University labs, technical colleges and visitor centres want a full-size electric humanoid robot on a wheeled stand. Their own technicians will program it to walk, reach, grip and greet people, and will service it with ordinary hand tools. It moves between rooms several times a week, so one person must be able to wheel it. On the stand it must stand parked, march on the spot with its feet free, and bend its knees without anyone holding it.

It works indoors on level floors at 10 to 35 °C, for up to six hours a day, with visitors within arm's reach. A stop button on the robot must cut every drive but leave its computer running, so that the fault can be read. It stays connected to the site's Ethernet and to a charger while it stands.

The maker is a mid-sized robotics firm. It has electronics assembly, machining, sheet metal, welding, 3D printing and painting, and suppliers for castings, forgings, mouldings, extrusions, springs, gears, rubber and composites.

| Target or limit | Value |
|---|---|
| Volume | 50 a year |
| Standing height of the robot | 1,700 mm |
| Driven axes, hands included | 44 |
| Load in each hand, arm outstretched | 3 kg |
| Supply | 48 V battery on board |
| Mass of the robot | 55 kg at most |
| Mass with stand | 115 kg at most |
| Doorway to pass on the stand | 1,000 mm wide, 2,100 mm high |
| Push at shoulder height, wheels blocked, without toppling | 120 N |
| Knee bend on the stand | 60 mm or more |
| Foot clearance for marching | 20 mm or more |
| Factory cost | €45,000 at most |

## Design

**What the brief loads**

I budget 48 kg for the robot. With 3 kg in each hand that is 54 kg, or 530 N, which one foot must bear. The stand's slide also carries its own moving pieces, so I take 560 N there.

**Holding up a robot that can fall**

1. *A post behind the pelvis.* An overhead gantry has to clear a head at 1,915 mm. With 200 mm of strap and a 60 mm beam it reaches 2,175 mm and fails the doorway. A post with two profile rails ends at 1,280 mm and leaves arms and legs free. It is a 90 x 45 mm aluminium section with 7 mm walls. The robot hangs 205 mm in front of its middle: 560 N x 0.205 m = 115 N m, about 5.5 MPa.

2. *A 780 mm steel deck.* The push gives 120 N x 1.58 m = 190 N m. With the rear castors swung inward, their wheels stand 0.26 m behind the robot, and 100 kg centred on the robot's axis resists with 256 N m. A 600 mm deck, even centred under the robot, gives about 186 N m. The sheet is 5 mm thick and weighs 24 kg. At 10 mm the total would be 124 kg, over the limit. On plain castors the stand could roll into someone, so each has a pedal that locks wheel and swivel, to be pressed whenever the stand is parked.

3. *One pin, two heights, one buffer.* A lever's M10 stud enters one of two holes in a tongue on the slide: feet on the deck, or 25 mm clear of it. The robot reaches the lower hole, which holds it clear, by rising on its toes, at about 9° of ankle pitch. At the post's face the stud sees 560 N x 7 mm / 53 mm³ = 74 MPa. With the stud screwed back, the pelvis can sink 70 mm onto a rubber buffer. The ankles are then at 27° of their 30°.

**Thirty-two joints for the money**

4. *One joint design in seven diameters, 40 to 110 mm.* If the joints took the whole €45,000, each could cost €1,400. Complete bought actuators would use up most of that. I buy strain wave gear sets, frameless motors and bearings, and turn the housings, 1,600 sets a year. The two largest sizes share clamp rings, cap and drive board. Motor torque times ratio is at least 1.4 times the rated output, which leaves room for gear losses.

5. *Legs 2 x 6, arms 2 x 7, waist 3, neck 3, hands 2 x 6: 44 axes.* The static cases I size for, with link masses estimated and the load's centre in the palm:

| Axis | Needed, N m | Rated / peak |
|---|---|---|
| Hip roll, one leg | 530 N x 0.108 m = 57 | 78 / 169 |
| Hip pitch, leg held forward | about 30 | 78 / 169 |
| Knee, 70 mm bend on both legs | 265 N x 0.158 m = 42 | 78 / 169 |
| Ankle pitch, on the toe | 530 N x 0.162 m = 86 | 50 / 102 |
| Ankle roll, on the sole's edge | 530 N x 0.040 m = 21 | 9.6 / 34 |
| Waist pitch, full bow, arms out | about 100 | 50 / 102 |
| Waist roll, one arm out sideways | 22 load + 17 arm = 39 | 50 / 102 |
| Shoulder pitch and roll | 17 load + 11 arm = 28 | 30 / 66 |
| Elbow, arm twist | 9.6 load + 3 forearm = 12.6 | 9.6 / 34 |
| Wrist pitch; forearm twist with the hand bent | 2.5 load + 0.5 hand = 3 | 6.5 / 11 |
| Wrist roll | 2.5 load + 0.5 hand = 3 | 2.8 / 4.8 |
| Neck pitch and roll | about 2 | 2.8 / 4.8 |

Hip, waist and neck yaw turn about upright axes and carry no weight when the robot stands straight.

**Slim knees and light shins**

6. *The knee motor sits 145 mm below the hip.* At the knee itself, 415 mm down, it would have eight times the inertia about the hip and make the joint 97 mm across. A 44 mm crank and a rod drive the shin one to one. The crank starts 30° from the rod's line and ends at 150°, so its lever is 22 mm at both ends. At peak torque the rod carries 169 / 0.022 = 7.7 kN, against 14 kN for its M10 rod ends.

7. *The ankle's pitch motor sits in the calf in the same way.* Its lever is never under 37.7 mm: 102 / 0.0377 = 2.7 kN, against 10 kN for M8 rod ends. The foot rolls in its own motor's bearing in front and on a pin at the heel, so the toe's load doesn't hang on one small bearing.

**Hands**

8. *A self-locking linear actuator for each finger.* It gives 100 N at 7 mm or more from the knuckle, which is 28 N at the middle of the first finger bone. Four fingers hold the 29 N load, and keep it when power goes. A small gear motor swings the thumb.

**Metal inside, printed skin outside**

9. *Limb links are 7075, and most trunk plates 6061.* Steel links would weigh nearly three times as much and break the 55 kg limit.

10. *Covers are sintered PA12, painted.* There are 24 different ones. Even at €5,000 a mould, tooling would add €2,400 to each of the first 50 robots.

**Power through moving joints**

11. *Six chains carry power and CAN from joint to joint.* They pass through the hollow shafts at shoulder, upper arm, waist and neck, and hang in open loops at hips, knees and elbows. One leg's drivers can draw 67 A together, so its cable starts with 4 mm² cores. The computer shares out 90 A at most, which the battery's plug bears. The battery itself gives 80 A for long and 120 A for 10 s.

12. *The stop button opens a switch ahead of all the drives.* The computer's converter is fed from before that switch. Drives that simply let go would drop the arms and a bowed torso. So when its supply goes, each drive board shorts its motor's windings through the lower half of its bridge, whose gates a capacitor keeps on. Charger and Ethernet leads hang down in front of the post and run over the deck.

**Making**

- Turned: joint housings, shafts, clamp rings, rods, pivots. Bearing seats open toward an end.
- Milled: limb links, pelvis, brackets. Pocket corners are rounder than the cutter.
- Laser-cut: deck, castor pads, torso front and back plates, finger links, soles.
- Sawn: frame tubes, post, angles, thumb hubs.
- Printed: covers, palms, fingertips; the visor in tinted resin.
- Etched and assembled: drive, power and hand boards.
- Bought: gears, motors, bearings, rails, castors, battery, computer, camera, finger actuators.

**Assembly and service**

1. Build and test the joint modules.
2. Weld the frame; fit castors, deck, post, rails and buffer.
3. Hang the pelvis, then build the legs. Both knee bearings go on before their lids.
4. Add waist, torso frame, battery and boards, then the head.
5. Fit the torso shells and the arms. Cables are threaded, and their contacts clipped into the plugs, before the covers over them close.

The chest and back shells come off past raised arms to reach battery and boards. The shoes' screws lie under the bonded soles, so changing a shoe costs a sole.

**Check against the brief**

- Volume 50: no moulds are needed; machine hours for 1,600 joints a year are still to be added up.
- Height 1,700 mm: met. Axes 44: met. Supply 48 V: met.
- 3 kg in each hand: met for moments, with the load's centre in the palm. Missed for long holds: at full stretch elbow and wrist roll exceed their rated torque, and so does the arm twist with the elbow bent. With both loaded arms out the waist does too, at 56 against 50 N m, so software ends that hold after 10 s; larger arm joints don't cure this, but a 97 mm waist pitch joint, rated 78 N m, does and must go in. Waist bracket and torso floor, now 95 mm apart, must make room for it. A load that hangs from the fingers, some 60 mm further out, takes the wrist roll to its peak. Elbow and arm twist must go up to the 70 mm joint, and the wrist roll to the 52 mm one, with wrist cradle, forearm frame and arm covers widened to take them. What the heavier arm asks of shoulder, waist, fuse and cables has to be worked out; the shoulder's 28 of 30 N m already rests on estimated masses.
- Robot 55 kg: 48 kg by budget, to be weighed. With stand 115 kg: 100 kg, to be weighed.
- Doorway: height met, 1,915 of 2,100 mm, arms down and leads coiled. Width met: 2 x (335 + 110) = 890 of 1,000 mm over the lock pedals of swung-out castors.
- Push 120 N: 190 of 256 N m, to be tested.
- Knee bend: met, 70 mm against 60. Foot clearance: met, 25 mm against 20.
- Stop button: to be tested. A MOSFET that fails shorted would keep the drives live; a second one in series must be added.
- Charger and Ethernet while standing: met, by the two leads over the deck.
- Six hours a day: battery and charger give 480 Wh / 6 h + 240 W = 320 W; the robot's draw has to be worked out. Wheeling by one person: to be tested.
- 10 to 35 °C: not shown until the joints' heat under the covers is calculated.
- Visitors within arm's reach: not shown. The palm can swing at 3.6 rad/s x 0.58 m = 2 m/s, so limits of speed and force must be set and pinching gaps guarded.
- Hand tools: hex keys reach covers and boards; a joint's inside needs a pin spanner and a press, so spares must be whole joints.
- Walking off the stand: a stride's torques aren't worked out yet.
- Cost €45,000: not costed. Own joint housings and printed covers serve it.

Weak spots: the joints have no brakes, so a stop lets the arms and a bowed torso sink. The shorted windings slow arms, torso and knees; how much, with full hands, has to be tested, and so has whether the gates' capacitors last until all have sunk. The waist has almost no reserve in a full bow, so software ends a loaded bow at 20°. The trunk's share of the 100 N m falls there from 44 to 21, which makes 56 + 21 = 77 of the peak 102. After 10 s the software also brings the arms in, as two loaded arms alone ask 2 x 28 = 56 N m of the waist's rated 50. It bars a loaded sideways bow. None of these limits is in the model yet. The outer knee bearing sees 4.5 of its 4.7 kN at peak torque, which leaves little for shocks, so the knee's torque must be capped near the ends of its bend. The ankles bear a stand on the toe or the sole's edge for moments only. The stand can still roll into someone if its castors are left unlocked. A free drop brings 560 N x 0.07 m = 39 J, and a 30 mm rubber buffer takes only a few, so a bigger one or a damper must replace it; the drop is still to be tested.

The model that follows still has the smaller arm and waist joints, the small buffer and no second MOSFET for the stop. They must be changed before I release it for building.

design.py (build123d, millimetres) builds the pieces and their assembly, and ends with product, the parts list, where each made piece names the folder of its shop programs. Part 1 of 6:

FILE: design.py
"""Full-size electric humanoid, 1700 high with 44 driven axes, on its show trolley."""
import math
from bisect import bisect
from contextlib import contextmanager
from functools import cache
from itertools import accumulate

from build123d import *


# ---------------------------------------------------------------- Screws and fits
X, Y, Z = Vector(1, 0, 0), Vector(0, 1, 0), Vector(0, 0, 1)
UP, DOWN = (Align.CENTER, Align.CENTER, Align.MIN), (Align.CENTER, Align.CENTER, Align.MAX)
PITCH = {1.6: 0.35, 2: 0.4, 2.5: 0.45, 3: 0.5, 4: 0.7, 5: 0.8, 6: 1, 8: 1.25, 10: 1.5}  # ISO 261; every machine screw is class 10.9 or better and goes in with medium thread locker
CLEARANCE = {1.6: 1.8, 2: 2.2, 2.5: 2.8, 2.9: 3.4, 3: 3.4, 4: 4.5, 5: 5.5, 6: 6.6, 8: 9}
COUNTERBORE = {1.6: 3.5, 2: 4.4, 2.5: 5.2, 2.9: 6.2, 3: 6.2, 4: 7.6, 5: 9.5, 6: 11, 8: 14}
COUNTERSINK = 11.2  # ISO 10642 M5
SCREW_LENGTHS = (4, 5, 6, 8, 10, 12, 16, 20, 25, 30, 35, 40, 45, 50, 55)
PLAY = 0.04  # off every pilot
TIGHT = 0.02  # on a pin that is pressed into a reamed hole: twice the hole's H7 tolerance
BOND = 0.02  # for retaining compound in a seat
EDGE_BREAK = 0.4  # ground onto the cut edges of deck and post
SNUG = 0.01  # on a journal that is pressed into a thin bearing ring: k5
LEAD_IN = 0.3
DOWEL, DOWEL_LENGTH = 2.5, 6
BOARD = 1.6


class Screws:
    """Like screws. The points lie where the thread starts, way points to the heads, and grip is what they clamp."""

    def __init__(self, d, length, grip, way, points, kind="ISO4762"):
        self.d, self.length, self.grip, self.way, self.kind = d, length, grip, Vector(way), kind
        self.points = [Vector(p) for p in points]

    def at(self, height):
        return [p + self.way * height for p in self.points]

    def clearance(self, sunk=0):
        """Cuts the holes of a clamped piece, with counterbores so deep."""
        drill(self.at(self.grip), self.way, CLEARANCE[self.d], self.grip)
        if sunk:
            drill(self.at(self.grip + sunk), self.way, COUNTERBORE[self.d], sunk)

    def thread(self, through=0):
        """Cuts the tapped holes: through so much metal, or blind with room for the tap."""
        if self.kind == "TAPPING":
            return drill(self.points, self.way, 0.8 * self.d, self.length - self.grip + 1.5)
        depth = through or math.ceil(2 * (self.length - self.grip + 1.6 * PITCH[self.d])) / 2
        drill(self.points, self.way, self.d, depth)
        if not through:
            drill(self.points, self.way, self.d - PITCH[self.d], depth + 2 * PITCH[self.d])

    def tapped(self, depth):
        """The same holes, as a bought unit lists them."""
        return [{"male": False, "d": self.d, "pitch": PITCH[self.d], "from": list(a), "to": list(b)} for a, b in zip(self.points, self.at(-depth))]


class Dowels:
    """Like hardened pins. The points lie in the joint's face; the pins are pressed in deep, and stand out along way."""

    def __init__(self, d, length, deep, way, points):
        self.d, self.length, self.deep, self.way = d, length, deep, Vector(way)
        self.points = [Vector(p) for p in points]

    def seats(self, through=0):
        """Cuts the reamed holes that grip the pins: through so much metal, or blind with room for the reamer."""
        depth = through or self.deep + 1.5
        drill(self.points, self.way, self.d - TIGHT, depth)
        if not through:
            with Locations(*(Plane(p - self.way * depth, z_dir=-self.way) for p in self.points)):
                Cone(self.d / 2 - 0.05, 0.05, 0.3 * self.d, align=UP, mode=Mode.SUBTRACT)

    def holes(self, through, room=PLAY / 2):
        """Cuts the reamed holes through the piece that slides onto the pins."""
        drill(self.points, -self.way, self.d + room, through)


def circle_of(count, d, z=0, start=None, plane=Plane.XY):
    """Points of a bolt circle; without a start angle they straddle the x axis."""
    turns = [math.radians((180 / count if start is None else start) + 360 * k / count) for k in range(count)]
    return [plane.from_local_coords((d / 2 * math.cos(t), d / 2 * math.sin(t), z)) for t in turns]


def longest(room):
    return max(n for n in SCREW_LENGTHS if n <= room + 0.01)


# ---------------------------------------------------------------- Joint modules
LIP, SEAL, SKIRT, WEB, RIM = 0.8, 2, 1.5, 4, 1.5
CAP, CAP_FLOOR, RELIEF, SPLINE_PILOT = 4.5, 1.3, 0.3, 1.2
COIL_ROOM = 9  # between web and board, besides the stator's stack
RING_PITCH, RING_NIP, RUN_OUT = 0.5, 1, 0.8  # the output bearing's clamp rings: DIN 13-3 fine threads; how far the bearing stands proud of both its seats
DISC, DISC_RIM, DISC_GAP, DISC_HUB, RING_HUB = 0.8, 5.5, 1.3, 3.5, 2.2  # both encoders: thickness, width of the tracks, their face from the board, heights over the hubs
PHASE_ANGLE, LEAD_GROOVE = 30, 3.4  # the motor's leads; in the smallest module they pass the encoder ring in grooves
FLUTE, FLUTE_BAND, FLUTE_LENGTH, FLUTE_FLANGE = 7, 106, 14, 5.5  # scallops for the hip module's screw heads


class Plug:
    """A keyed bus connector for power and CAN, socket and plug mated; lead is the height of its cable.
    Its crimp contacts are clipped into the shell once the cable is threaded through shafts and grommets"""

    def __init__(self, name, size, lead, amps, grams, pin, power, signal, pair):
        self.name, self.size, self.lead, self.amps, self.grams, self.pin = name, size, lead, amps, grams, pin
        self.width, self.length, _ = size
        self.power, self.signal = power, signal  # the places of plus and minus, and of CAN high and low
        self.step = Vector((self.width + 0.5) * pair.X, (self.length + 0.5) * pair.Y)  # from a module's first socket to its second


HEAVY_PLUG = Plug("Heavy bus plug", (8.5, 20, 13), 9, "60 A and 90 A for 10 s", 6, pin=3, power=[(0, 6.2), (0, -1)], signal=[(-1, -7.4), (1, -7.4)], pair=X)  # contacts of the XT60's size and pitch
LARGE_PLUG = Plug("Bus plug", (5.5, 15, 10.5), 7.5, "30 A", 3, pin=1.8, power=[(0, 5.2), (0, 0.2)], signal=[(-1, -4.6), (1, -4.6)], pair=X)
SMALL_PLUG = Plug("Small bus plug", (5.5, 7.2, 11), 8.5, "12 A", 1, pin=1, power=[(-1.25, 1.5), (1.25, 1.5)], signal=[(-1.25, -1.5), (1.25, -1.5)], pair=Y)


class GearSet:
    """A short-cup strain wave component set. The boss is 0.63 of the cup across, which leaves the diaphragm its width"""

    def __init__(self, size, length, spline, boss, screws, dowels):
        self.size, self.pitch_d, self.length, self.spline = size, 2.54 * size, length, spline
        self.boss, self.bore, self.boss_height = boss
        self.screws, self.dowels = screws, dowels  # count, diameter, length, circle


GEAR_SETS = {g.size: g for g in (
    GearSet(8, 7.6, 3.5, boss=(12.3, 6, 1.8), screws=(4, 1.6, 5, 9.2), dowels=(2, 2, 6, 9.2)),
    GearSet(11, 9, 4, boss=(17.8, 8, 2), screws=(6, 2, 6, 13), dowels=(2, 2, 6, 14)),
    GearSet(14, 11, 4.5, boss=(23, 11, 2.4), screws=(6, 3, 8, 17), dowels=(2, 2.5, 8, 18.5)),
    GearSet(17, 12.5, 5, boss=(27.2, 11, 2.5), screws=(6, 4, 10, 19.5), dowels=(2, 3, 10, 21.5)),
    GearSet(20, 14, 6, boss=(32, 16, 3), screws=(8, 4, 10, 24), dowels=(2, 3, 10, 27)),
    GearSet(25, 17, 7, boss=(40, 20, 3), screws=(8, 5, 12, 30), dowels=(2, 4, 12, 34)),
)}


class Module:
    """Sizes of one joint module. z = 0 is the face that seats on its bracket, and the output points to +z."""

    def __init__(self, d, mount, output, roller, gear, bore, bearings, motor, encoder, rating, grams, body=None, nose=None):
        self.d, self.body, self.bore, self.fluted = d, body or d - 0.5, bore, bool(body)
        count, screw, length, circle, self.ring, self.land = mount  # ring: the bracket's thickness; land: its metal under a head
        self.out_count, self.out_screw, self.out_circle, self.flange, self.neck = output
        self.roller, (self.front, self.rear) = roller, bearings  # bore, outside, width
        self.gear, self.ratio = GEAR_SETS[gear[0]], gear[1]
        self.stator, self.stack, self.gap, self.carrier, self.motor_torque = motor
        self.rated, self.peak, self.speed, self.amps = rating  # amps: the most that its driver draws
        self.roller_grams, self.motor_grams, *self.gear_grams = grams
        self.nose, self.nose_height, self.rise = nose or (self.flange + 1, 1.5, self.ring + 1)  # rise: the output face
        self.eye = d / 2 + (1 if d < 50 else 1.5 if d < 80 else 2 if d < 100 else 3)  # radius of the bracket round it
        self.tube, self.spigot, self.winding = self.rear[0], bore + 6, 2.5 if d < 60 else 3
        self.plate = self.rise - self.nose_height - 0.5  # the output flange's thickness
        self.shaft_thread, self.case_thread, self.case_pilot = roller[0] - 1, roller[1] + 1, roller[1] + 2
        self.inner_clamp, self.outer_clamp = (2, 4) if d < 80 else (2.5, 5) if d < 90 else (3, 6)  # the clamp rings' thicknesses
        self.spanner_hole = 1.2 if d < 70 else 2.2
        self.z_roller = -SKIRT - roller[2]
        self.z_boss = self.z_roller - self.inner_clamp
        self.z_housing = self.z_boss - self.gear.length
        self.z_spline = self.z_housing + self.gear.spline
        self.z_web = self.z_housing - SKIRT - WEB
        self.z_front = self.z_housing - SKIRT - LIP - self.front[2]
        self.z_rear = self.z_front - 3.5 - self.rear[2]
        self.z_stack = self.z_web - 1 - self.winding
        self.z_magnet = self.z_stack - self.stack - 0.5
        self.z_board = self.z_web - self.stack - COIL_ROOM
        self.z_tracks = self.z_board + DISC_GAP
        self.z_cap = self.z_board - BOARD
        self.cap = self.body - 1.9
        self.abutment = (roller[0] + 3 * roller[1]) / 4  # within it the fixed pieces keep clear of the roller bearing
        self.plug, self.plug_at = HEAVY_PLUG if d >= 80 else LARGE_PLUG if d >= 60 else SMALL_PLUG, round(0.3 * self.stator)
        self.sockets = [X * self.plug_at + self.plug.step * k / 2 for k in (-1, 1)]  # the bus comes in at one and goes on from the other
        self.rotor_ring, self.ring_sunk = encoder, encoder + 2 * DISC_RIM < self.carrier  # the encoder ring's bore; whether it sits inside the rotor shaft's end
        if self.fluted:
            self.mount = Screws(screw, length, FLUTE_FLANGE - self.z_housing, -Z, circle_of(count, circle))
        else:
            self.mount = Screws(screw, length, self.land - self.z_housing, Z, circle_of(count, circle, self.z_housing))
        case_screw = 1.6 if d < 50 else 2 if d < 60 else 2.5
        length = longest(min(case_screw - self.z_housing - 0.3, 30))
        self.case_screws = Screws(case_screw, length, length - 2 * case_screw, Z, circle_of(2, (d + max(roller[1], self.nose)) / 2, self.z_housing, 0))
        count, screw, length, circle = self.gear.screws
        self.flex_screws = Screws(screw, length, self.gear.boss_height, -Z, circle_of(count, circle, self.z_boss))
        count, dowel, length, circle = self.gear.dowels
        self.flex_dowels = Dowels(dowel, length, length - self.gear.boss_height, -Z, circle_of(count, circle, self.z_boss, 0))
        self.cap_screws = Screws(min(case_screw, 2), 10, BOARD + CAP, -Z, circle_of(3, (self.body + self.stator) / 2 - 0.75, self.z_board, 0))
        self.lead, self.lead_hole = (1, 0.8) if d < 60 else (1.6, 1.5)
        self.lead_radius = max(self.stator / 2 - 3, encoder / 2 + DISC_RIM + 1.5)
        self.phase_pads = [(X * self.lead_radius).rotate(Axis.Z, 180 + k * PHASE_ANGLE) for k in (-1, 0, 1)]
        self.grooved = self.lead_radius > self.stator / 2


MODULES = {m.d: m for m in (
    Module(40, mount=(4, 2, 25, 35, 4, 1.7), output=(4, 2, 22.5, 27, 19), roller=(15, 26, 5), gear=(8, 101), bore=4,
           bearings=((10, 15, 4), (6, 10, 3)), motor=(30, 6, 20, 14, 0.04), encoder=18, rating=(2.8, 4.8, 270, 1), grams=(12, 30, 28, 3, 6)),
    Module(52, mount=(4, 2.5, 30, 47, 7, 4), output=(4, 2.5, 33, 38, 26), roller=(20, 36, 8), gear=(11, 101), bore=6,
           bearings=((12, 18, 4), (8, 12, 3.5)), motor=(40, 8, 26, 17, 0.1), encoder=22, rating=(6.5, 11, 240, 2), grams=(40, 78, 51, 6, 14)),
    Module(60, mount=(6, 2.5, 30, 55, 7, 2.3), output=(6, 2.5, 36.5, 42, 31), roller=(25, 41, 8), gear=(14, 101), bore=8,
           bearings=((15, 21, 4), (10, 15, 4)), motor=(50, 8, 35, 26, 0.25), encoder=22, rating=(9.6, 34, 222, 4), grams=(50, 117, 65, 11, 25)),
    Module(70, mount=(6, 3, 35, 64, 6, 2.8), output=(6, 3, 45, 52, 40), roller=(30, 55, 10), gear=(17, 101), bore=8,
           bearings=((15, 21, 4), (10, 15, 4)), motor=(60, 10, 43, 33, 0.5), encoder=22, rating=(30, 66, 204, 6), grams=(120, 175, 101, 16, 45)),
    Module(80, mount=(6, 3, 40, 74, 8, 4.7), output=(6, 4, 54, 62, 48), roller=(40, 65, 10), gear=(20, 101), bore=12,
           bearings=((20, 27, 4), (15, 21, 4)), motor=(70, 10, 50, 40, 0.75), encoder=27, rating=(50, 102, 180, 9), grams=(150, 235, 151, 23, 72)),
    Module(97, mount=(8, 4, 45, 90, 10, 4), output=(8, 4, 68, 76, 60), roller=(50, 80, 13), gear=(25, 81), bore=12,
           bearings=((20, 27, 4), (15, 21, 4)), motor=(85, 13, 62, 51, 1.4), encoder=34, rating=(78, 169, 258, 15), grams=(290, 400, 241, 35, 145)),
    Module(110, mount=(16, 3, 50, 104, 13, 0), output=(8, 4, 68, 76, 60), roller=(50, 80, 13), gear=(25, 81), bore=12,
           bearings=((20, 27, 4), (15, 21, 4)), motor=(85, 23, 62, 51, 2.4), encoder=34, rating=(78, 169, 210, 15), grams=(290, 630, 346, 35, 145), body=96.5, nose=(88, 22, 30)),
)}


class Seat:
    """Where a module sits: the middle of its seating face, the way its output points, the side of its plug and that of its dowel."""

    def __init__(self, d, at, way, plug, dowel=None, grip=None):
        m = self.module = MODULES[d]
        self.at, self.way = Vector(at), way
        self.plane, self.turned = Plane(at, plug, way), Plane(at, dowel or plug, way)
        self.face = self.at + way * m.rise
        self.mount = Screws(m.mount.d, m.mount.length, m.mount.grip, way * m.mount.way.Z, map(self.plane.from_local_coords, m.mount.points))
        self.output = Screws(m.out_screw, longest(grip + m.plate), grip, way, circle_of(m.out_count, m.out_circle, m.rise, plane=self.turned))
        self.eye, self.ring, self.disc, self.grip = m.eye, m.ring, m.flange / 2 + 0.5, grip

    def housing_holes(self):
        """Cuts the pilot bore and bolt circle of the bracket that carries the module."""
        m = self.module
        pilot_bore(self.at, self.way, m.nose, m.ring)
        self.mount.thread(m.ring) if m.fluted else self.mount.clearance(m.ring - m.land)

    def output_holes(self, sunk=0):
        """Cuts the pilot bore, bolt circle and dowel hole of the link on the module's output."""
        m = self.module
        pilot_bore(self.face, self.way, m.spigot, self.grip + sunk)
        self.output.clearance(sunk)
        drill([self.turned.from_local_coords((m.out_circle / 2, 0, m.rise))], -self.way, DOWEL + PLAY / 2, self.grip + sunk)


# ---------------------------------------------------------------- Skeleton
# Trunk and leg pieces have z = 0 at the sole, leg pieces x = 0 on the leg's axis, arm pieces their origin in the shoulder.
# Limbs are drawn for the robot's left side, where +x is outward.
ANKLE, CALF, KNEE, KNEE_DRIVE, HIP = 105, 337, 450, 720, 865
PELVIS_LOW, PELVIS_TOP, WAIST, WAIST_RING, BEND, SHOULDER, NOD, TILT = 956, 1000, 1015, 1049, 1115, 1390, 1444, 1490
BEND_Y = -20  # the waist's pitch axis lies forward, so that the hem clears the collar
HIP_X, SHOULDER_X = 108, 174
TWIST, ELBOW, FOREARM, BELT_DRIVE, WRIST, HAND = -116, -250, -307, -395, -490, -525
KNEE_CRANK, KNEE_CRANK_ANGLE, ANKLE_CRANK, ANKLE_CRANK_ANGLE = 44, 30, 46, 85  # back from straight down
KNEE_ARM, ANKLE_ARM = (-Z).rotate(Axis.X, KNEE_CRANK_ANGLE), (-Z).rotate(Axis.X, ANKLE_CRANK_ANGLE)

WAIST_ROLL = Seat(80, (0, 63, WAIST), -Y, Z, grip=9)
WAIST_YAW = Seat(80, (0, 0, WAIST_RING), Z, -Y, X, grip=9)
WAIST_PITCH = Seat(80, (32, BEND_Y, BEND), X, Z, grip=9)
NECK_YAW = Seat(40, (0, 0, 1394), Z, Y, X, grip=5)
NECK_PITCH = Seat(40, (17, 0, NOD), X, Y, Z, grip=5)
NECK_ROLL = Seat(40, (0, -6, TILT), -Y, -X, Z, grip=5)
HIP_YAW = Seat(80, (0, 0, PELVIS_LOW + 8), -Z, Y, grip=9)
HIP_ROLL = Seat(97, (0, 88, HIP), -Y, X, grip=11)
HIP_PITCH = Seat(110, (-14, 0, HIP), -X, Y, grip=10)
KNEE_MOTOR = Seat(97, (40, 0, KNEE_DRIVE), -X, Y, KNEE_ARM, grip=3.5)
ANKLE_MOTOR = Seat(80, (-3, 0, CALF), X, Y, ANKLE_ARM, grip=3.5)
ANKLE_ROLL = Seat(60, (0, -30, ANKLE), -Y, -X, Z, grip=8)
SHOULDER_PITCH = Seat(70, (-66, 0, 0), X, -Z, -Y, grip=11)
SHOULDER_ROLL = Seat(70, (0, 33, 0), Y, -Z, X, grip=7)
ARM_TWIST = Seat(60, (0, 0, TWIST), -Z, -X, grip=8)
ELBOW_MOTOR = Seat(60, (21, 0, ELBOW), X, -Z, grip=6)
FOREARM_TWIST = Seat(52, (0, 0, FOREARM), Z, Y, X, grip=6)
WRIST_MOTOR = Seat(52, (27, 0, BELT_DRIVE), X, -Y, grip=8)
WRIST_ROLL = Seat(40, (0, -18, WRIST), -Y, Z, grip=5)

POSE = {
    "shoulder pitch": (5, 9), "shoulder roll": (17, 10), "arm twist": (22, 10), "elbow": (15, 35), "forearm twist": (-14, -8),
    "wrist roll": (-14, -9), "finger": (40, 4), "thumb swing": (45, 45), "thumb": (36, 8),
}
WRIST_ROLL_RANGE = (-70, 20)  # outward the hand meets the belt cover

# ---------------------------------------------------------------- Frames
ROOT = 8.5  # fillet in the corner of a large angle bracket
PELVIS_EYE, PELVIS_BACK, PELVIS_HALF, HIP_PLATE = 45, 129, 82, 13
WAIST_PLATE_SCREWS = Screws(5, 16, WAIST_ROLL.ring, -Y, [(x, WAIST_ROLL.at.Y, z) for x in (-48, 48) for z in (966, 990)])
WAIST_PLATE_DOWELS = Dowels(5, 16, 9, -Y, [(x, WAIST_ROLL.at.Y, 978) for x in (-48, 48)])
FLOOR_LOW, FLOOR_TOP, FLOOR_HALF, FRAME_IN, FRAME_SHEET, FRAME_TOP, NECK_PLATE = 1162, 1172, 80, 38, 5, 1398, 8
FRAME_OUT, SHOULDER_PLATE = FRAME_IN + FRAME_SHEET, SHOULDER_X + SHOULDER_PITCH.at.X
WAIST_ARM_SCREWS = Screws(5, 20, 11, -Z, [(x, y, FLOOR_LOW) for x in (60, 73) for y in (-20, 20)])
FLOOR_SCREWS = [Screws(4, 12, FRAME_SHEET, Y * k, [(x, k * FRAME_IN, FLOOR_LOW + 5) for x in (-66, 0, 66)]) for k in (-1, 1)]
NECK_PLATE_SCREWS = [Screws(3, 10, FRAME_SHEET, Y * k, [(x, k * FRAME_IN, FRAME_TOP - 4) for x in (-28, 28)]) for k in (-1, 1)]
SHOULDER_PLATE_SCREWS = [Screws(3, 12, FRAME_SHEET, Y * k, [(SHOULDER_PITCH.at.X + 3, k * FRAME_IN, z) for z in (-51, -44, -13, -6)]) for k in (-1, 1)]
SHOULDER_PLATE_DOWELS = [Dowels(2.5, 8, 4, Y * k, [(SHOULDER_PITCH.at.X + 3, k * FRAME_IN, -32)]) for k in (-1, 1)]
THIGH_IN, THIGH_OUT = HIP_PITCH.at.X, KNEE_MOTOR.at.X - KNEE_MOTOR.ring  # the faces between the thigh plates
BRIDGE, BRIDGE_HOLES, BRIDGE_TOP, BRIDGE_LOW = (THIGH_OUT - THIGH_IN, 68, 14), 26, 796, 570
BRIDGE_SPOTS = [(k * BRIDGE_HOLES, BRIDGE_TOP) for k in (-1, 1)] + [(0, BRIDGE_LOW + k * BRIDGE_HOLES) for k in (-1, 1)]
INNER_BRIDGE_SCREWS = Screws(6, 25, HIP_PITCH.ring, -X, [(THIGH_IN, *p) for p in BRIDGE_SPOTS])
OUTER_BRIDGE_SCREWS = Screws(6, 20, KNEE_MOTOR.ring, X, [(THIGH_OUT, *p) for p in BRIDGE_SPOTS])
BRIDGE_WINDOW = (28, 34)
INNER_BRIDGE_DOWELS, OUTER_BRIDGE_DOWELS = ([Dowels(5, 16, 8, way, [(x, 0, z)]) for z in (BRIDGE_TOP, BRIDGE_LOW)] for x, way in ((THIGH_IN, -X), (THIGH_OUT, X)))
KNEE_BEARING, KNEE_EYE, KNEE_SEAT, KNEE_SHANK, HUB_CIRCLE = (15, 28, 10), 27, 20, 18, 38  # double-row 3902
KNEE_FACES = (THIGH_IN - HIP_PITCH.ring, KNEE_MOTOR.at.X)
HUB_SCREWS = [Screws(3, length, length - 6, way, circle_of(4, HUB_CIRCLE, plane=Plane((x, 0, KNEE), Y, way))) for x, way, length in zip(KNEE_FACES, (-X, X), (20, 10))]
SHIN_IN, SHIN_OUT, SHIN_PAD, FORK_TOP, FORK_BAR, FORK_IN, FORK_OUT, FORK_EYE = -12, 2, 16, 170, 156, 41, 49, 17


class RodEnd:
    """A male rod end to ISO 12240-4, with its lock nut and its rod"""

    def __init__(self, d, ball, eye, stud, nut, rod, kilonewtons, grams):
        self.d, self.nut, self.kilonewtons, self.grams = d, nut, kilonewtons, grams
        (self.ball, self.width), (self.eye, self.eye_width) = ball, eye
        self.reach, self.thread = stud  # from the ball's centre to the stud's end; threaded length
        self.rod, self.gap = rod  # the rod's diameter; from the ball's centre to the rod's end


ROD_ENDS = {e.d: e for e in (RodEnd(8, ball=(15.88, 12), eye=(24, 9), stud=(42, 25), nut=(13, 4), rod=(12, 28), kilonewtons=10, grams=(22, 10)),
                             RodEnd(10, ball=(19.05, 14), eye=(28, 10.5), stud=(48, 29), nut=(16, 5), rod=(15, 33), kilonewtons=14, grams=(38, 17)))}
KNEE_END, ANKLE_END = ROD_ENDS[10], ROD_ENDS[8]
CRANK, KNEE_ROD_X, ANKLE_ROD_X, CALF_EYE = 8, 11, 26, 48.5
KNEE_PIN, ANKLE_PIN = Vector(KNEE_ROD_X, 0, KNEE) + KNEE_ARM * KNEE_CRANK, Vector(ANKLE_ROD_X, 0, ANKLE) + ANKLE_ARM * ANKLE_CRANK
KNEE_HUB, KNEE_CHEEK, CLEVIS_ARM, CLEVIS_PLAY = 12.5, THIGH_OUT - 2, 8.5, 0.05  # both ends of each push rod sit on hardened pins in clevises
ANKLE_CHEEK, HEEL_EAR, ANKLE_EAR = 6, (5, 15), ANKLE_ROD_X + ANKLE_END.width / 2 + CLEVIS_PLAY  # the crank's outer cheek; the heel bridge's ear; the inner face of the cross's
ANKLE_ROD_PIN = Dowels(ANKLE_END.d, 24, 7.5, -X, [(ANKLE_EAR, ANKLE_PIN.Y, ANKLE_PIN.Z)])
CHEEK_SCREWS = Screws(6, 20, 7.5, -X, [(SHIN_OUT, y, KNEE - 19.5) for y in (-3, -16)])
CHEEK_DOWEL = Dowels(5, 16, 9, X, [(SHIN_OUT, -9.5, KNEE - 30)])
KNEE_ROD_PIN = Dowels(KNEE_END.d, 40, KNEE_ROD_X - KNEE_END.width / 2 - SHIN_IN, X, [KNEE_PIN - X * KNEE_END.width / 2])
FORK_SCREWS = Screws(6, 20, 7.5, -Z, [(x, y, FORK_TOP) for x in (SHIN_IN + 7, SHIN_PAD - 7) for y in (-10, 10)])
FORK_DOWELS = Dowels(4, 10, 5.5, -Z, [(x, 0, FORK_TOP) for x in (SHIN_IN + 5, SHIN_PAD - 5)])
ANKLE_BEARING, CROSS_HALF, CROSS_END = (12, 28, 8), 40, 18  # 6001
PIVOT_RATINGS = {KNEE_BEARING: 4.7, ANKLE_BEARING: 3.5}  # kN, static: these bearings only rock, and have no cage but more balls
PIVOT_SCREWS = [Screws(3, 10, 3, X * k, circle_of(4, 25, plane=Plane((k * FORK_OUT, 0, ANKLE), Y, X * k)), "ISO7380") for k in (-1, 1)]
SOLE, FOOT_TOP, TOE, HEEL = 4, 12, -122, 36
FOOT_SCREWS = Screws(5, 16, 9, Z, [(x, y, FOOT_TOP) for x in (-14, 14) for y in (-26, 4)])
HEEL_BUSH, HEEL_PIN, HEEL_PLATE, HEEL_BACK, HEEL_STRUT = (10, 12, 10), 24, 28, 33, (37.5, 47.5)  # the foot's second bearing, behind the roll module
HEEL_BRIDGE_SCREWS = Screws(4, 20, 11, Y, [(x, CROSS_END, ANKLE + z) for x, z in ((-33, 16), (-33, -16), (30.5, -20.5))])
HEEL_STRUT_SCREWS = Screws(5, 16, 3, -Z, [(x, sum(HEEL_STRUT) / 2, FOOT_TOP) for x in (-7, 7)])
WRIST_ROLLER = MODULES[40].roller
PULLEY_TEETH, BELT_PITCH, BELT_WIDTH, PULLEY_WIDTH, PULLEY_FLANGE = 28, 5, 9, 11, 48  # HTD 5M
PULLEY = PULLEY_TEETH * BELT_PITCH / math.pi - 1.14
SPINE_IN, SPINE_OUT = WRIST_MOTOR.at.X, WRIST_MOTOR.at.X + WRIST_MOTOR.ring
PULLEY_PILOT, PULLEY_RELIEF, PULLEY_CIRCLE = 2, 0.3, 9  # the pulley clears the journal's end, and clamps the bearing's inner ring
PULLEY_SCREWS = Screws(2.5, 12, 7, X, circle_of(3, PULLEY_CIRCLE, PULLEY_PILOT, 0, Plane((SPINE_OUT, 0, WRIST), Y, X)))
PULLEY_DOWEL = Vector(SPINE_OUT + PULLEY_PILOT, -PULLEY_CIRCLE / 2, WRIST)
IDLER_BEARING, IDLER_FOOT, ECCENTRIC, BELT_BACK = (10, 19, 7), 3, 1.2, 1.6  # a 63800 on an eccentric bush sets the belt's tension
IDLER = Vector(SPINE_OUT, 18, (BELT_DRIVE + WRIST) / 2)
IDLER_SCREW = Screws(3, 16, 11.5, X, [IDLER + Z * ECCENTRIC], "ISO7380")
HEAD_PLATE, ARM_WEB, ELBOW_WEB = NECK_ROLL.face.Y, 31, 19  # the inner faces of the arm's two long links

# ---------------------------------------------------------------- Electrics
BATTERY, COMPUTER, CAMERA, SENSOR, POWER_BOARD, FAN = (148, 75, 150), (104, 34, 84), (90, 25, 25), (36, 12, 24), (140, 90), (60, 15)
COMPUTER_Z, SENSOR_Z, POWER_Z, CAMERA_Z, FAN_Z, STANDOFF, FAN_STANDOFF = 1272, 1196, 1250, 1600, 1360, 6, 8  # the fan sits above the battery and blows outward
FAN_BACK = FRAME_OUT + FAN_STANDOFF + FAN[1]
PANEL, BARREL, STOP_DEPTH, BUTTON_DEPTH, SOCKET_DEPTH, CHARGER_PLUG = 3, 16, 24, 33, 10.5, 39  # the seats in the back shell, and what is fitted in them
STOP_SEAT, START_SEAT, MAIN_SEAT, CHARGE_SEAT = Vector(72, 74, 1352), Vector(-60, 78, 1352), Vector(-60, 78, 1318), Vector(24, 66, 1135)
POWER_SEAT = Plane((0, FRAME_OUT + STANDOFF, POWER_Z), -X, Y)
PACK_AMPS, HAND_AMPS = 90, 0.7  # what the computer deals out among all drives; a hand's draw


class Branch:
    """A chain of modules: its plug's place on the power board, its fuse, and its modules in the order that the bus runs through them."""

    def __init__(self, spot, fuse, chain, end=0):
        self.spot, self.fuse, self.chain = spot, fuse, chain
        self.amps = [sum(MODULES[d].amps for d in chain[k:]) + end for k in range(len(chain))]  # into each module, with every driver at its limit
        self.plug = HEAVY_PLUG if self.amps[0] > 30 else LARGE_PLUG


LEG_CHAIN, ARM_CHAIN = (80, 97, 110, 97, 80, 60), (70, 70, 60, 60, 52, 52, 40)
BRANCHES = {"left leg": Branch((-40, -33), 60, LEG_CHAIN), "right leg": Branch((40, -33), 60, LEG_CHAIN), "waist": Branch((24, -32), 30, (80, 80, 80)),
            "left arm": Branch((-40, 32), 25, ARM_CHAIN, HAND_AMPS), "right arm": Branch((40, 32), 25, ARM_CHAIN, HAND_AMPS), "neck": Branch((24, 32), 4, (40, 40, 40))}
CHARGER_SPOT, LEAD_PLUG_HEIGHT = (-CHARGE_SEAT.X, -38), 8
LEAD_PLUGS = {"computer": (-26, 39, 7, 2), "stop": (-61, 19, 4, 1), "start": (61, 19, 3, 1), "fan": (15, 40, 2, 1)}  # x, y, columns and rows of pins: no two fit each other's header
BATTERY_PADS, BATTERY_WIRE = [(x, 38) for x in (-5.5, 5.5)], 4.8
FUSE, FUSE_BODY, FUSE_PITCH, TERMINAL, TERMINAL_PIN = (41, 12, 1), (16, 12, 8), 30, (10, 10, 9), 5  # bolt-down fuses to ISO 8820-5 SF30, each on two soldered M5 terminals
BOLTED_FUSES = {"main": (-5.5, 25), "left leg": (-27, -16), "right leg": (27, -16)}
MAIN_FUSE = 100
FUSE_SCREWS = Screws(5, 8, FUSE[2], Z, [(k * FUSE_PITCH / 2, 0, TERMINAL[2]) for k in (-1, 1)], "ISO7380")
BATTERY_SCREWS = Screws(4, 16, FLOOR_TOP - FLOOR_LOW, -Z, [(-55, y, FLOOR_TOP) for y in (-28, 28)])
BATTERY_BOLT = Screws(4, 25, BATTERY_SCREWS.grip + WAIST_ARM_SCREWS.grip, -Z, [(66, 0, FLOOR_TOP)])  # all three lie clear of the waist module
XT60, XT90, RJ45, USB_PLUG = (16, 22, 8), (21, 22, 10), (12, 30, 8), (12, 28, 6)
BATTERY_SOCKET, ENABLE_SOCKET = (Vector(x, y, FLOOR_TOP + BATTERY[2]) for x, y in ((0, 5), (-60, 14)))
NETWORK_PORT, USB_PORT = (Vector(x, -FRAME_OUT - 12, COMPUTER_Z - COMPUTER[2] / 2) for x in (-36, 36))
XT90_PROUD, PORT_DEPTH, INLINE_PLUG = 3, 10, (4.6, 12, 16)
COMPUTER_SCREWS = Screws(3, 8, 3, -Y, [(x, -FRAME_OUT, COMPUTER_Z + z) for x in (-58, 58) for z in (-30, 30)])
SENSOR_SCREWS = Screws(3, 8, 3, -Y, [(x, -FRAME_OUT, SENSOR_Z) for x in (-23, 23)])
POWER_SCREWS = Screws(3, 12, STANDOFF + BOARD, Y, [(x, FRAME_OUT, POWER_Z + z) for x in (-50, 50) for z in (-40, 40)])
FAN_SCREWS = Screws(4, 30, FAN_STANDOFF + FAN[1], Y, [(x, FRAME_OUT, FAN_Z + z) for x in (-25, 25) for z in (-25, 25)])
CAMERA_SCREWS = Screws(3, 8, NECK_ROLL.grip, Y, [(x, HEAD_PLATE - NECK_ROLL.grip, CAMERA_Z) for x in (-22.5, 22.5)])
CAMERA_LEAD = Vector(-29, 18, FRAME_TOP)  # a hole in the neck plate that passes its plug

CLIP_REACH, CLIP_TAB, CLIP_BAND, CLIP_WIDTH = 4.5, 1.5, 1, 8  # reach: from the screw to the cable's side


class Clip:
    """A P-clip for a cable of diameter d: where its screw goes in, the way to the cable, and the way out of the face."""

    def __init__(self, d, at, toward, way):
        self.d, self.plane, self.screw = d, Plane(at, toward, way), Screws(3, 6, CLIP_TAB, way, [at], "ISO7380")
        self.eye = self.plane.from_local_coords((CLIP_REACH + d / 2, 0, d / 2 + CLIP_BAND))


# Bus cables are star quads of fine-stranded FEP cores in a PUR sheath of 0.5 or more; the two CAN cores lie in the gaps of the power pair.
LEG_CABLE = 8  # 4 mm2, cores 3.3 across
CALF_CABLE = 7  # 2.5 mm2, cores 2.7 across
ARM_CABLE = 5.5  # 1.5 mm2, cores 2.1 across; the waist's too
ELBOW_CABLE = 4.6  # 1 mm2, cores 1.8 across
WRIST_CABLE = 3.8  # 0.5 mm2, cores 1.4 across
NECK_CABLE = 3  # 0.25 mm2, cores 1 across
BATTERY_CABLE = 6  # one core of 10 mm2
BACK_CLIPS = [Clip(LEG_CABLE, (k * 32, FRAME_OUT, FLOOR_LOW + 5), X * k, Y) for k in (1, -1)]
PELVIS_CLIPS = [Clip(LEG_CABLE, (k * 80, 113, PELVIS_TOP), -X * k, Z) for k in (1, -1)]  # they take the pull of the waist's loops off the hip plugs
HIP_BRACKET_HALF, HIP_RECESS = 46, (50, 2)  # the recess clears the pitch module's cap when the leg is spread
HIP_CLIPS = [Clip(LEG_CABLE, (k * HIP_BRACKET_HALF, 81, 947), -Z, X * k) for k in (1, -1)]  # the outer one is used
THIGH_CLIP = Clip(CALF_CABLE, (KNEE_FACES[1], 0, BRIDGE_LOW + 6), Y, X)
SHIN_CLIP_WAY = (-Z).rotate(Axis.X, 20)  # the clip aims the cable backward, into the ankle's loop
SHIN_CLIP = Clip(ARM_CABLE, (SHIN_IN, 17, 240), X.cross(SHIN_CLIP_WAY), -X)
DECK_CLIPS = [Clip(5, (-330, y, 0), -Y, Z) for y in (126, 176)]

# ---------------------------------------------------------------- Hands
# The origin is the middle of the wrist flange; the left palm looks to -x.
KNUCKLE, PALM_END, PALM_SPLIT, FINGER_PITCH, FINGER_WIDTH, CHANNEL = -108, -95, 4, 18.5, 14, 8.2
PHALANX, LONG_TIP, SHORT_TIP, THUMB_TIP, CURL = 50, 47, 37, 29, 80
PIVOT_PIN, LINK_PIN, LINK_CRANK, LINK_SHEET = 3, 2.5, 5.6, 2
ACTUATOR, THUMB_ACTUATOR = (10, 12, 66), (22, 12, 40)  # the fingers' has its motor behind the lead screw, the thumb's beside it
ACTUATOR_X, ACTUATOR_Z, ACTUATOR_BACK, PUSH_ROD, ROD_GUIDE = 7, 16, 5, 5, 26  # the rod's axis and the case's nose from the knuckle; the case's back from the rod
ACTUATOR_TAIL = KNUCKLE + ACTUATOR_Z + ACTUATOR[2]
ANCHOR = (-X * LINK_CRANK).rotate(Axis.Y, CURL / 2)
TIP_CRANK = (X * LINK_CRANK).rotate(Axis.Y, -CURL / 2)
LINK_LENGTH = (TIP_CRANK - Z * PHALANX - ANCHOR).length
FINGERS = {"index": -1.5, "middle": -0.5, "ring": 0.5, "little": 1.5}
THUMB_PIVOT, THUMB_SLANT, THUMB_BASE, THUMB_HALF = Vector(-9, -13, -40), 60, 60, 10.5
THUMB = Plane(THUMB_PIVOT, (-Y).rotate(Axis.X, -THUMB_SLANT), Z.rotate(Axis.X, -THUMB_SLANT))
THUMB = Plane(THUMB.from_local_coords((-3.5, 0, -THUMB_BASE)), THUMB.x_dir, THUMB.z_dir)
GEAR_MOTOR, GEAR_MOTOR_Z = (10, 12, 34), -26  # N20 with its encoder, which stands up through the hand bracket
THUMB_LEDGE, THUMB_PIN = -66, 36  # the thumb swings between the motor's shaft and a pin that stands in this ledge
HAND_SCREWS = Screws(2.9, 16, 5, Z, [(x, y, 0) for x in (-9, 9) for y in (-2, 9)], "TAPPING")
THUMB_TOP, THUMB_HUB, MOTOR_SHAFT, MOTOR_FLAT = GEAR_MOTOR_Z - 3.5, (8, 8.5), 3, 1  # a steel hexagon with a D bore passes the motor's torque to the thumb
PALM_SCREWS = Screws(2.9, 13, 5, -X, [(PALM_SPLIT, 3.5, -14), *((PALM_SPLIT, k * FINGER_PITCH, PALM_END + 8) for k in (-1, 0, 1))], "TAPPING")  # three hold the actuators' noses down
THUMB_LEAD = (ACTUATOR_X, THUMB_ACTUATOR[1] / 2, ACTUATOR_Z + THUMB_ACTUATOR[2] - 8)
HAND_PADS = {"ring": (18, 4), "middle": (18, 2), "index": (18, 0), "thumb": (18, -2), "little": (18, -4), "thumb swing": (12.5, 0), "supply": (7.5, 0)}
HAND_BOARD, HAND_BOARD_SEAT = (44, 32), Plane((-5.5, 17.5, -55), Z, X)  # in the palm, under two of the actuators
HAND_BOARD_SCREWS = Screws(2.9, 9.5, BOARD, X, [HAND_BOARD_SEAT.from_local_coords((10, y)) for y in (-10, 10)], "TAPPING")

# ---------------------------------------------------------------- Covers
# Rows: height, x from and to, y from and to, fullness (back, front)
WALL, THIN, SEAM, SEAM_DEPTH = 2.5, 2, 1.5, 0.8
THIGH_SEAM, SHIN_SEAM, SHOE_SEAM, BELLY_CREASE, EAR, EAR_SPOT = 752, 201, 17, 1266, 34, Vector(86.5, 2, 1590)
STANDING, LYING = Plane((0, 0, 0), Z, Y), Plane((0, 0, 0), Y, Z)


def centred(*rows, n, mid=None):
    return [(at, -half, half, a, b, n, (a + b) / 2 if mid is None else mid) for at, half, a, b in rows]


CHEST = centred((1040, 70, -62, 56), (1092, 85, -72, 64), (1152, 101, -81, 72), (1220, 118, -90, 80), (1290, 129, -96, 84), (1340, 128, -94, 83),
                (1390, 128, -80, 74), (1415, 128, -62, 60), (1427, 124, -44, 46), (1434, 104, -30, 35), (1438, 70, -16, 21), n=3.4, mid=0)
CHEST_ROOM = centred((1036, 66, -58, 52), (1092, 82, -69, 61), (1152, 98, -78, 69), (1220, 115, -87, 77), (1290, 126, -93, 81), (1340, 125, -91, 80),
                     (1389, 125, -77, 71), (1413, 125, -59, 57), (1425, 121, -41, 43), (1432, 103, -29, 34), (1436, 69, -15, 20), n=3.4, mid=0)
HEAD = centred((1468, 16, -70, -46), (1474, 36, -82, -17), (1485, 51, -89, 14), (1508, 66, -96, 50), (1550, 79, -102, 80), (1605, 84, -103, 94),
               (1640, 81, -96, 90), (1665, 70, -82, 78), (1685, 48, -58, 54), (1696, 26, -32, 28), (1700, 7, -10, 6), n=2.2)
HEAD_ROOM = centred((1471, 15, -69, -47), (1476, 34, -80, -19), (1487, 49, -87, 12), (1509, 64, -94, 47), (1551, 76, -99, 77), (1605, 81, -100, 91),
                    (1639, 78, -93, 87), (1663, 68, -80, 76), (1683, 46, -56, 52), (1693, 25, -31, 27), (1697, 7, -10, 6), n=2.2)
NECK = [(FRAME_TOP + 1, -50, 50, -50, 50, 2, 0), (1425, -47, 47, -47, 47, 2.1, 0), (1455, -42, 42, -42, 45, 2.6, 0), (1496, -38, 38, -38, 44, 2.8, 0)]
THIGH = [(500, -35, 62, -47, 47, 3.2, 0), (583, -41, 72, -56, 58, 3, 0), (665, -47, 86, -64, 66, 3, 0), (740, -53, 95, -68, 68, 3, 0), (800, -57, 98, -69, 68, 3, 0), (842, -55, 93, -64, 64, 3, 0)]
SHIN = [(172, -35, 39, -34, 48, 3, 0), (200, -37, 42, -38, 54, 3, 0), (265, -44, 50, -47, 64, 3, 0), (337, -47, 54, -53, 68, 3, 0), (372, -45, 52, -51, 66, 3, 0), (398, -40, 46, -45, 60, 3, 0), (420, -30, 37, -37, 50, 3, 0)]
SHOE = centred((-164, 41, -30, 44), (-85, 41, -30, 55), (-55, 40, -30, 74), (0, 39, -30, 66), (76, 38, -30, 60), n=3, mid=14)
SHOULDER_CAP = centred((-124, 35, -37, 46), (-110, 37, -40, 46), (-70, 38, -44, 46), (-30, 38, -47, 46), (38.5, 38, -49, 46), n=(3.6, 2.4), mid=-14)
UPPER_ARM = [(-204, -29, 35, -28.5, 28.5, 2.7, 0), (-170, -32, 35, -34, 34, 2.6, 0), (-135, -35, 35, -36, 36, 2.6, 0), (-126, -33, 34, -34, 34, 2.6, 0)]
LOWER_ARM = [(-452, -27, 48, -28, 28, 4, 0), (-420, -32, 52, -33, 33, 4.6, 0), (-375, -32, 52, -34, 34, 4.6, 0), (-322, -30, 48, -31, 31, 3.4, 0)]
BELT_GUARD = [(-520, 4, 50, -30, 30, 6, 0), (-440, 4, 50.5, -32.5, 32.5, 7, 0), (-385, 4, 50.5, -32.5, 32.5, 6, 0), (-350, 6, 48, -30, 30, 5, 0), (-326, 12, 42, -27, 27, 4, 0)]
PALM = [(PALM_END, -12.5, 16, -40, 40, 5, 0), (-70, -15, 17, -40, 40, 4.8, 0), (-45, -18, 17, -40, 40, 4.8, 0), (-24, -18, 17, -37.5, 37.5, 4.8, 0), (0, -17, 16, -25, 25, 3.6, 0)]
THIGH_BULGE = [(60, 55), (57, 98), (50, 115), (30, 119.5), (0, 120)]  # radius, x
CALF_BULGE = [(z, x, -4, -half, half, n, 0) for z, x, half, n in ((205, -30, 14, 3), (255, -50, 30, 3.6), (300, -72, 41, 4.6), (337, -74, 47, 5.2), (375, -73, 42, 4.6), (394, -62, 35, 4), (404, -28, 22, 3))]
INSERT, INSERT_Z, INSERT_FRONT = (96, 36), 1331, -102
KNEE_SHIELD, KNEE_SHIELD_LIP, THIGH_WAIST = (32, 9, 32), 2, 28  # the bright plate in the notch over the knee cap; half the thigh plate's width there
KNEE_SHIELD_SEAT = Vector(THIGH_OUT + KNEE_MOTOR.ring / 2, -THIGH_WAIST, 500)
KNEE_CAP, KNEE_CAP_SIDE, SHIN_LEAD, SHIN_BUSH = 48, 57, Vector(SHIN_OUT, 4, 394), 11
NAPE = centred((1366, 42, 10, 74), (1410, 56, 10, 98), (1440, 54, 10, 100), (1462, 46, 10, 92), (1474, 38, 10, 82), n=4, mid=50)

CHEST_SCREWS = Screws(3, 8, 3, -Y, [(x, -FRAME_OUT, 1365) for x in (-20, 20)])
FLANK_SCREWS = [Screws(3, 8, 3, X * k, [(k * FLOOR_HALF, -10, FLOOR_LOW + 5)]) for k in (-1, 1)]
BACK_SCREWS = Screws(3, 8, 3, Y, [(k * x, FRAME_OUT, z) for k in (-1, 1) for x, z in ((100, 1329), (66, 1195))])
INSERT_SCREWS = Screws(2.9, 9.5, 3, Y, [(x, INSERT_FRONT + 12, INSERT_Z) for x in (-30, 30)], "TAPPING")
SLEEVE_SCREWS = Screws(3, 8, 3, Z, [(x, -29, NECK_YAW.face.Z + NECK_YAW.grip) for x in (-8, 8)])
VISOR_SCREWS = Screws(2.9, 13, NECK_ROLL.grip, Y, [(k * x, HEAD_PLATE - NECK_ROLL.grip, z) for k in (-1, 1) for x, z in ((60, 1578), (60, 1622))], "TAPPING")
HEAD_SCREWS = Screws(3, 8, 3, Y, [(-46, HEAD_PLATE, 1600), (46, HEAD_PLATE, 1600), (0, HEAD_PLATE, 1640)])
THIGH_SCREWS = {k: [Screws(3, 8, 3, -X, [(KNEE_FACES[0], k * y, z) for y, z in ((30, 765), (20, 570))]), Screws(3, 8, 3, X, [(KNEE_FACES[1], k * y, z) for y, z in ((35, 660), (21, 556))])] for k in (-1, 1)}
SHIN_SCREWS = {k: [Screws(3, 8, 3, -X, [(SHIN_IN, k * y, z) for y, z in ((18, 222), (11, 195))])] for k in (-1, 1)}
KNEE_CAP_SCREWS = Screws(3, 8, 3, X, [(KNEE_FACES[1], -30, KNEE + z) for z in (-10, 10)])
KNEE_SHIELD_SCREW = Screws(3, 8, 3, -Y, [KNEE_SHIELD_SEAT - Z * 8])
SHOE_SCREWS = Screws(2.9, 13, 5, -Z, [(k * x, y, FOOT_TOP) for k in (-1, 1) for x, y in ((24, -120), (14, 57))], "TAPPING")
SHOULDER_SCREWS = {-1: [Screws(2.5, 6, 2, -Y, [(x, ARM_WEB, -52) for x in (-11, 11)])], 1: [Screws(2.5, 6, 2, Y, [(0, SHOULDER_ROLL.face.Y - 1, z) for z in (-70, -104)])]}
UPPER_ARM_SCREWS = {k: Screws(2.5, 6, 2, X, [(ELBOW_MOTOR.at.X + ELBOW_MOTOR.ring, k * 8, z) for z in (-146, -190)]) for k in (-1, 1)}
LOWER_ARM_SCREWS = Screws(2.9, 13, 5, X, [(SPINE_IN, 0, z) for z in (-428, -444)], "TAPPING")
GUARD_SCREWS = Screws(2.5, 6, 2, X, [(SPINE_OUT, 0, z) for z in (-355, -436, -460)])

# ---------------------------------------------------------------- Trolley
# z = 0 is the deck's top, y = 0 lies under the robot.
DECK, DECK_SHEET, DECK_Y, TUBE, PAD = 780, 5, -45, (30, 20, 3), (110, 100, 10)
CASTOR_HEIGHT, CASTOR_PLATE, CASTOR_HOLES, WHEEL, TREAD, TRAIL, AXLE = 155, (100, 85, 3), (80, 60), 120, 44, 34, 10
LOCK_PEDAL = (108, 40, 8)  # reach from the swivel axis, width, thickness; its corners swing at a radius of 110
DECK_HEIGHT = CASTOR_HEIGHT + PAD[2] + TUBE[1] + DECK_SHEET
CROSS_TUBES, CROSS_TUBE_HOLES, EDGE_HOLES = (-262, 0, 262), (-348, 348), (-255, 0, 255)
EDGE, TUBE_VENT, TUBE_VENT_X = (DECK - TUBE[0]) / 2, 11, 350  # a round hole near each corner of the frame
DECK_SPOTS = [(x, y) for y in CROSS_TUBES for x in CROSS_TUBE_HOLES] + [p for a in EDGE_HOLES for b in (-EDGE, EDGE) for p in ((a, b), (b, a))]
DECK_SCREWS = Screws(5, 25, DECK_SHEET, Z, [(x, DECK_Y + y, -DECK_SHEET) for x, y in DECK_SPOTS], "ISO10642")  # tapped through both walls of the tubes
CASTOR_SCREWS = Screws(8, 12, CASTOR_PLATE[2], -Z, [(a * CASTOR_HOLES[0] / 2, b * CASTOR_HOLES[1] / 2, 0) for a in (-1, 1) for b in (-1, 1)])
CASTOR_TURN = {(-1, -1): 128, (1, -1): 122, (-1, 1): 120, (1, 1): 120}
CHARGING_PLUG, NETWORK_PLUG = Vector(-430, -300, -DECK_HEIGHT), Vector(-455, 0, -DECK_HEIGHT)  # the ends of the two loose leads
POST, POST_WALL, POST_Y = (90, 45, 1090), 7, 183
ANGLE, ANGLE_WALL = 40, 5
RAIL, RAIL_X, RAIL_LOW, RAIL_PITCH, CARRIAGE, CARRIAGE_Z, CARRIAGE_HOLES = (23, 22, 680), 32, 385, 80, (48, 36, 84), 965, 35  # size 25
RAIL_HOLES = [RAIL_LOW + 20 + RAIL_PITCH * k for k in range(9)]
RAIL_STOP, SQUAT = RAIL_HOLES[-1], 70  # the slide ends at a sleeve on each rail, and on a buffer before the ankles are at their limit
HANGER, HANGER_HALF, HANGER_LOW = POST_Y - CARRIAGE[1] - PELVIS_BACK, 78, 936
HANGER_SCREWS = Screws(6, 30, HANGER, Y, [(x, PELVIS_BACK, z) for x in (-66, 66) for z in (962, 994)])

CARRIAGE_SCREWS = Screws(6, 16, 9.5, -Y, [(a * CARRIAGE_HOLES / 2, POST_Y - CARRIAGE[1], CARRIAGE_Z + b * CARRIAGE_HOLES / 2) for a in (-1, 1) for b in (-1, 1)])
CLAMP, CLAMP_THREAD, CLAMP_STUD, CLAMP_LEVER = Vector(0, POST_Y + POST[1], 959), 10, 55, 78  # the lever's hub seats on the back of the post
CLAMP_POINT, CLAMP_TURNS, CLAMP_LIFTS = (8, 7.5), 5, (0, 25)  # its DIN 6332 point pins the slide with the feet on the deck or clear of it
TONGUE, TONGUE_LOW, BUFFER, BUFFER_STUD, BUFFER_BLOCK = (14, 32, 60), 921, (30, 30), (8, 20), (32, 33, 60)
TONGUE_SCREWS = Screws(8, 25, 9.5, -Y, [(0, PELVIS_BACK + HANGER, z) for z in (947, 971)])
BUFFER_SEAT = Vector(0, POST_Y - 18, TONGUE_LOW - SQUAT - BUFFER[1])
BUFFER_SCREWS = Screws(8, 40, BUFFER_BLOCK[1], -Y, [(0, POST_Y, BUFFER_SEAT.Z - z) for z in (34, 50)])
ANGLES = [("Long angle", Plane((0, POST_Y, 0), -X, Z)), ("Long angle", Plane((0, POST_Y + POST[1], 0), X, Z)),
          ("Short angle", Plane((POST[0] / 2, POST_Y + POST[1] / 2, 0), -Y, Z)), ("Short angle", Plane((-POST[0] / 2, POST_Y + POST[1] / 2, 0), Y, Z))]
ANGLE_HOLES = {"Long angle": (-30, 0, 30), "Short angle": (0,)}


def angle_screws(name, plane=Plane.XY):
    """The screws of one foot angle: into the deck, and into the post."""
    return (Screws(5, 10, ANGLE_WALL, Z, [plane.from_local_coords((x, 26, 0)) for x in ANGLE_HOLES[name]], "ISO7380"),
            Screws(6, 12, ANGLE_WALL, plane.y_dir, [plane.from_local_coords((x, 0, 26)) for x in ANGLE_HOLES[name]], "ISO7380"))


# ================================================================ Modelling helpers
def at_x(x):
    """Sketch plane (y, z); extrudes toward +x."""
    return Plane.YZ.offset(x)


def at_y(y):
    """Sketch plane (x, z); extrudes toward -y."""
    return Plane.XZ.offset(-y)


def at_z(z):
    return Plane.XY.offset(z)


def outline(*circles):
    """Adds to the sketch the face that a taut line encloses, run anticlockwise round circles (u, v, r). No r is a corner, a negative r a hollow."""
    circles = [(Vector(c[0], c[1]), c[2] if len(c) > 2 else 0) for c in circles]
    runs = []
    for (a, ra), (b, rb) in zip(circles, circles[1:] + circles[:1]):
        normal = (b - a).normalized().rotate(Axis.Z, -math.degrees(math.acos((ra - rb) / (b - a).length)))
        runs.append((a + normal * ra, b + normal * rb))
    edges = []
    for (start, end), (following, _) in zip(runs, runs[1:] + runs[:1]):
        edges.append(Edge.make_line(start, end))
        if (following - end).length > 1e-6:
            edges.append(Edge.make_tangent_arc(end, end - start, following))
    add(Face(Wire(edges)))


def polygon(*corners):
    """Adds to the sketch a polygon of corners (u, v) or (u, v, fillet radius)."""
    face = Face(Wire.make_polygon([c[:2] for c in corners]))
    for u, v, r in (c for c in corners if len(c) > 2):
        face = face.fillet_2d(r, [face.vertices().sort_by_distance((u, v, 0))[0]])
    add(face if face.normal_at().Z > 0 else -face)


def half_section(*corners):
    """The sketch of a turned piece from corners (diameter, z) or (diameter, z, chamfer)."""
    spots, points = [Vector(c[0] / 2, c[1]) for c in corners], []
    for k, (corner, p) in enumerate(zip(corners, spots)):
        points += [p + (q - p).normalized() * corner[2] for q in (spots[k - 1], spots[(k + 1) % len(spots)])] if len(corner) > 2 else [p]
    with BuildSketch(Plane.XZ) as sketch:
        polygon(*((p.X, p.Y) for p in points))
    return sketch.sketch


def ring_section(inner, outer, low, high):
    return half_section((inner, low), (outer, low), (outer, high), (inner, high))


def drill(points, way, d, depth):
    """Cuts holes that start at the points and run against way."""
    with Locations(*(Plane(p, z_dir=way) for p in points)):
        Cylinder(d / 2, depth, align=DOWN, mode=Mode.SUBTRACT)


def post(points, way, d, height):
    """Adds round bosses that start at the points and run along way."""
    with Locations(*(Plane(p, z_dir=way) for p in points)):
        Cylinder(d / 2, height, align=UP)


def pilot_bore(mouth, way, d, depth):
    """Cuts a bore that runs from its chamfered mouth along way."""
    with Locations(Plane(mouth, z_dir=way)):
        Cylinder(d / 2, depth, align=UP, mode=Mode.SUBTRACT)
        Cone(d / 2 + LEAD_IN, d / 2, LEAD_IN, align=UP, mode=Mode.SUBTRACT)


def block(x, y, z, mode=Mode.ADD):
    """A box between pairs of coordinates."""
    with Locations((sum(x) / 2, sum(y) / 2, sum(z) / 2)):
        Box(abs(x[1] - x[0]), abs(y[1] - y[0]), abs(z[1] - z[0]), mode=mode)


def about(half, middle=0):
    return middle - half, middle + half


def handed(part, side):
    return part if side > 0 else mirror(part, Plane.YZ)
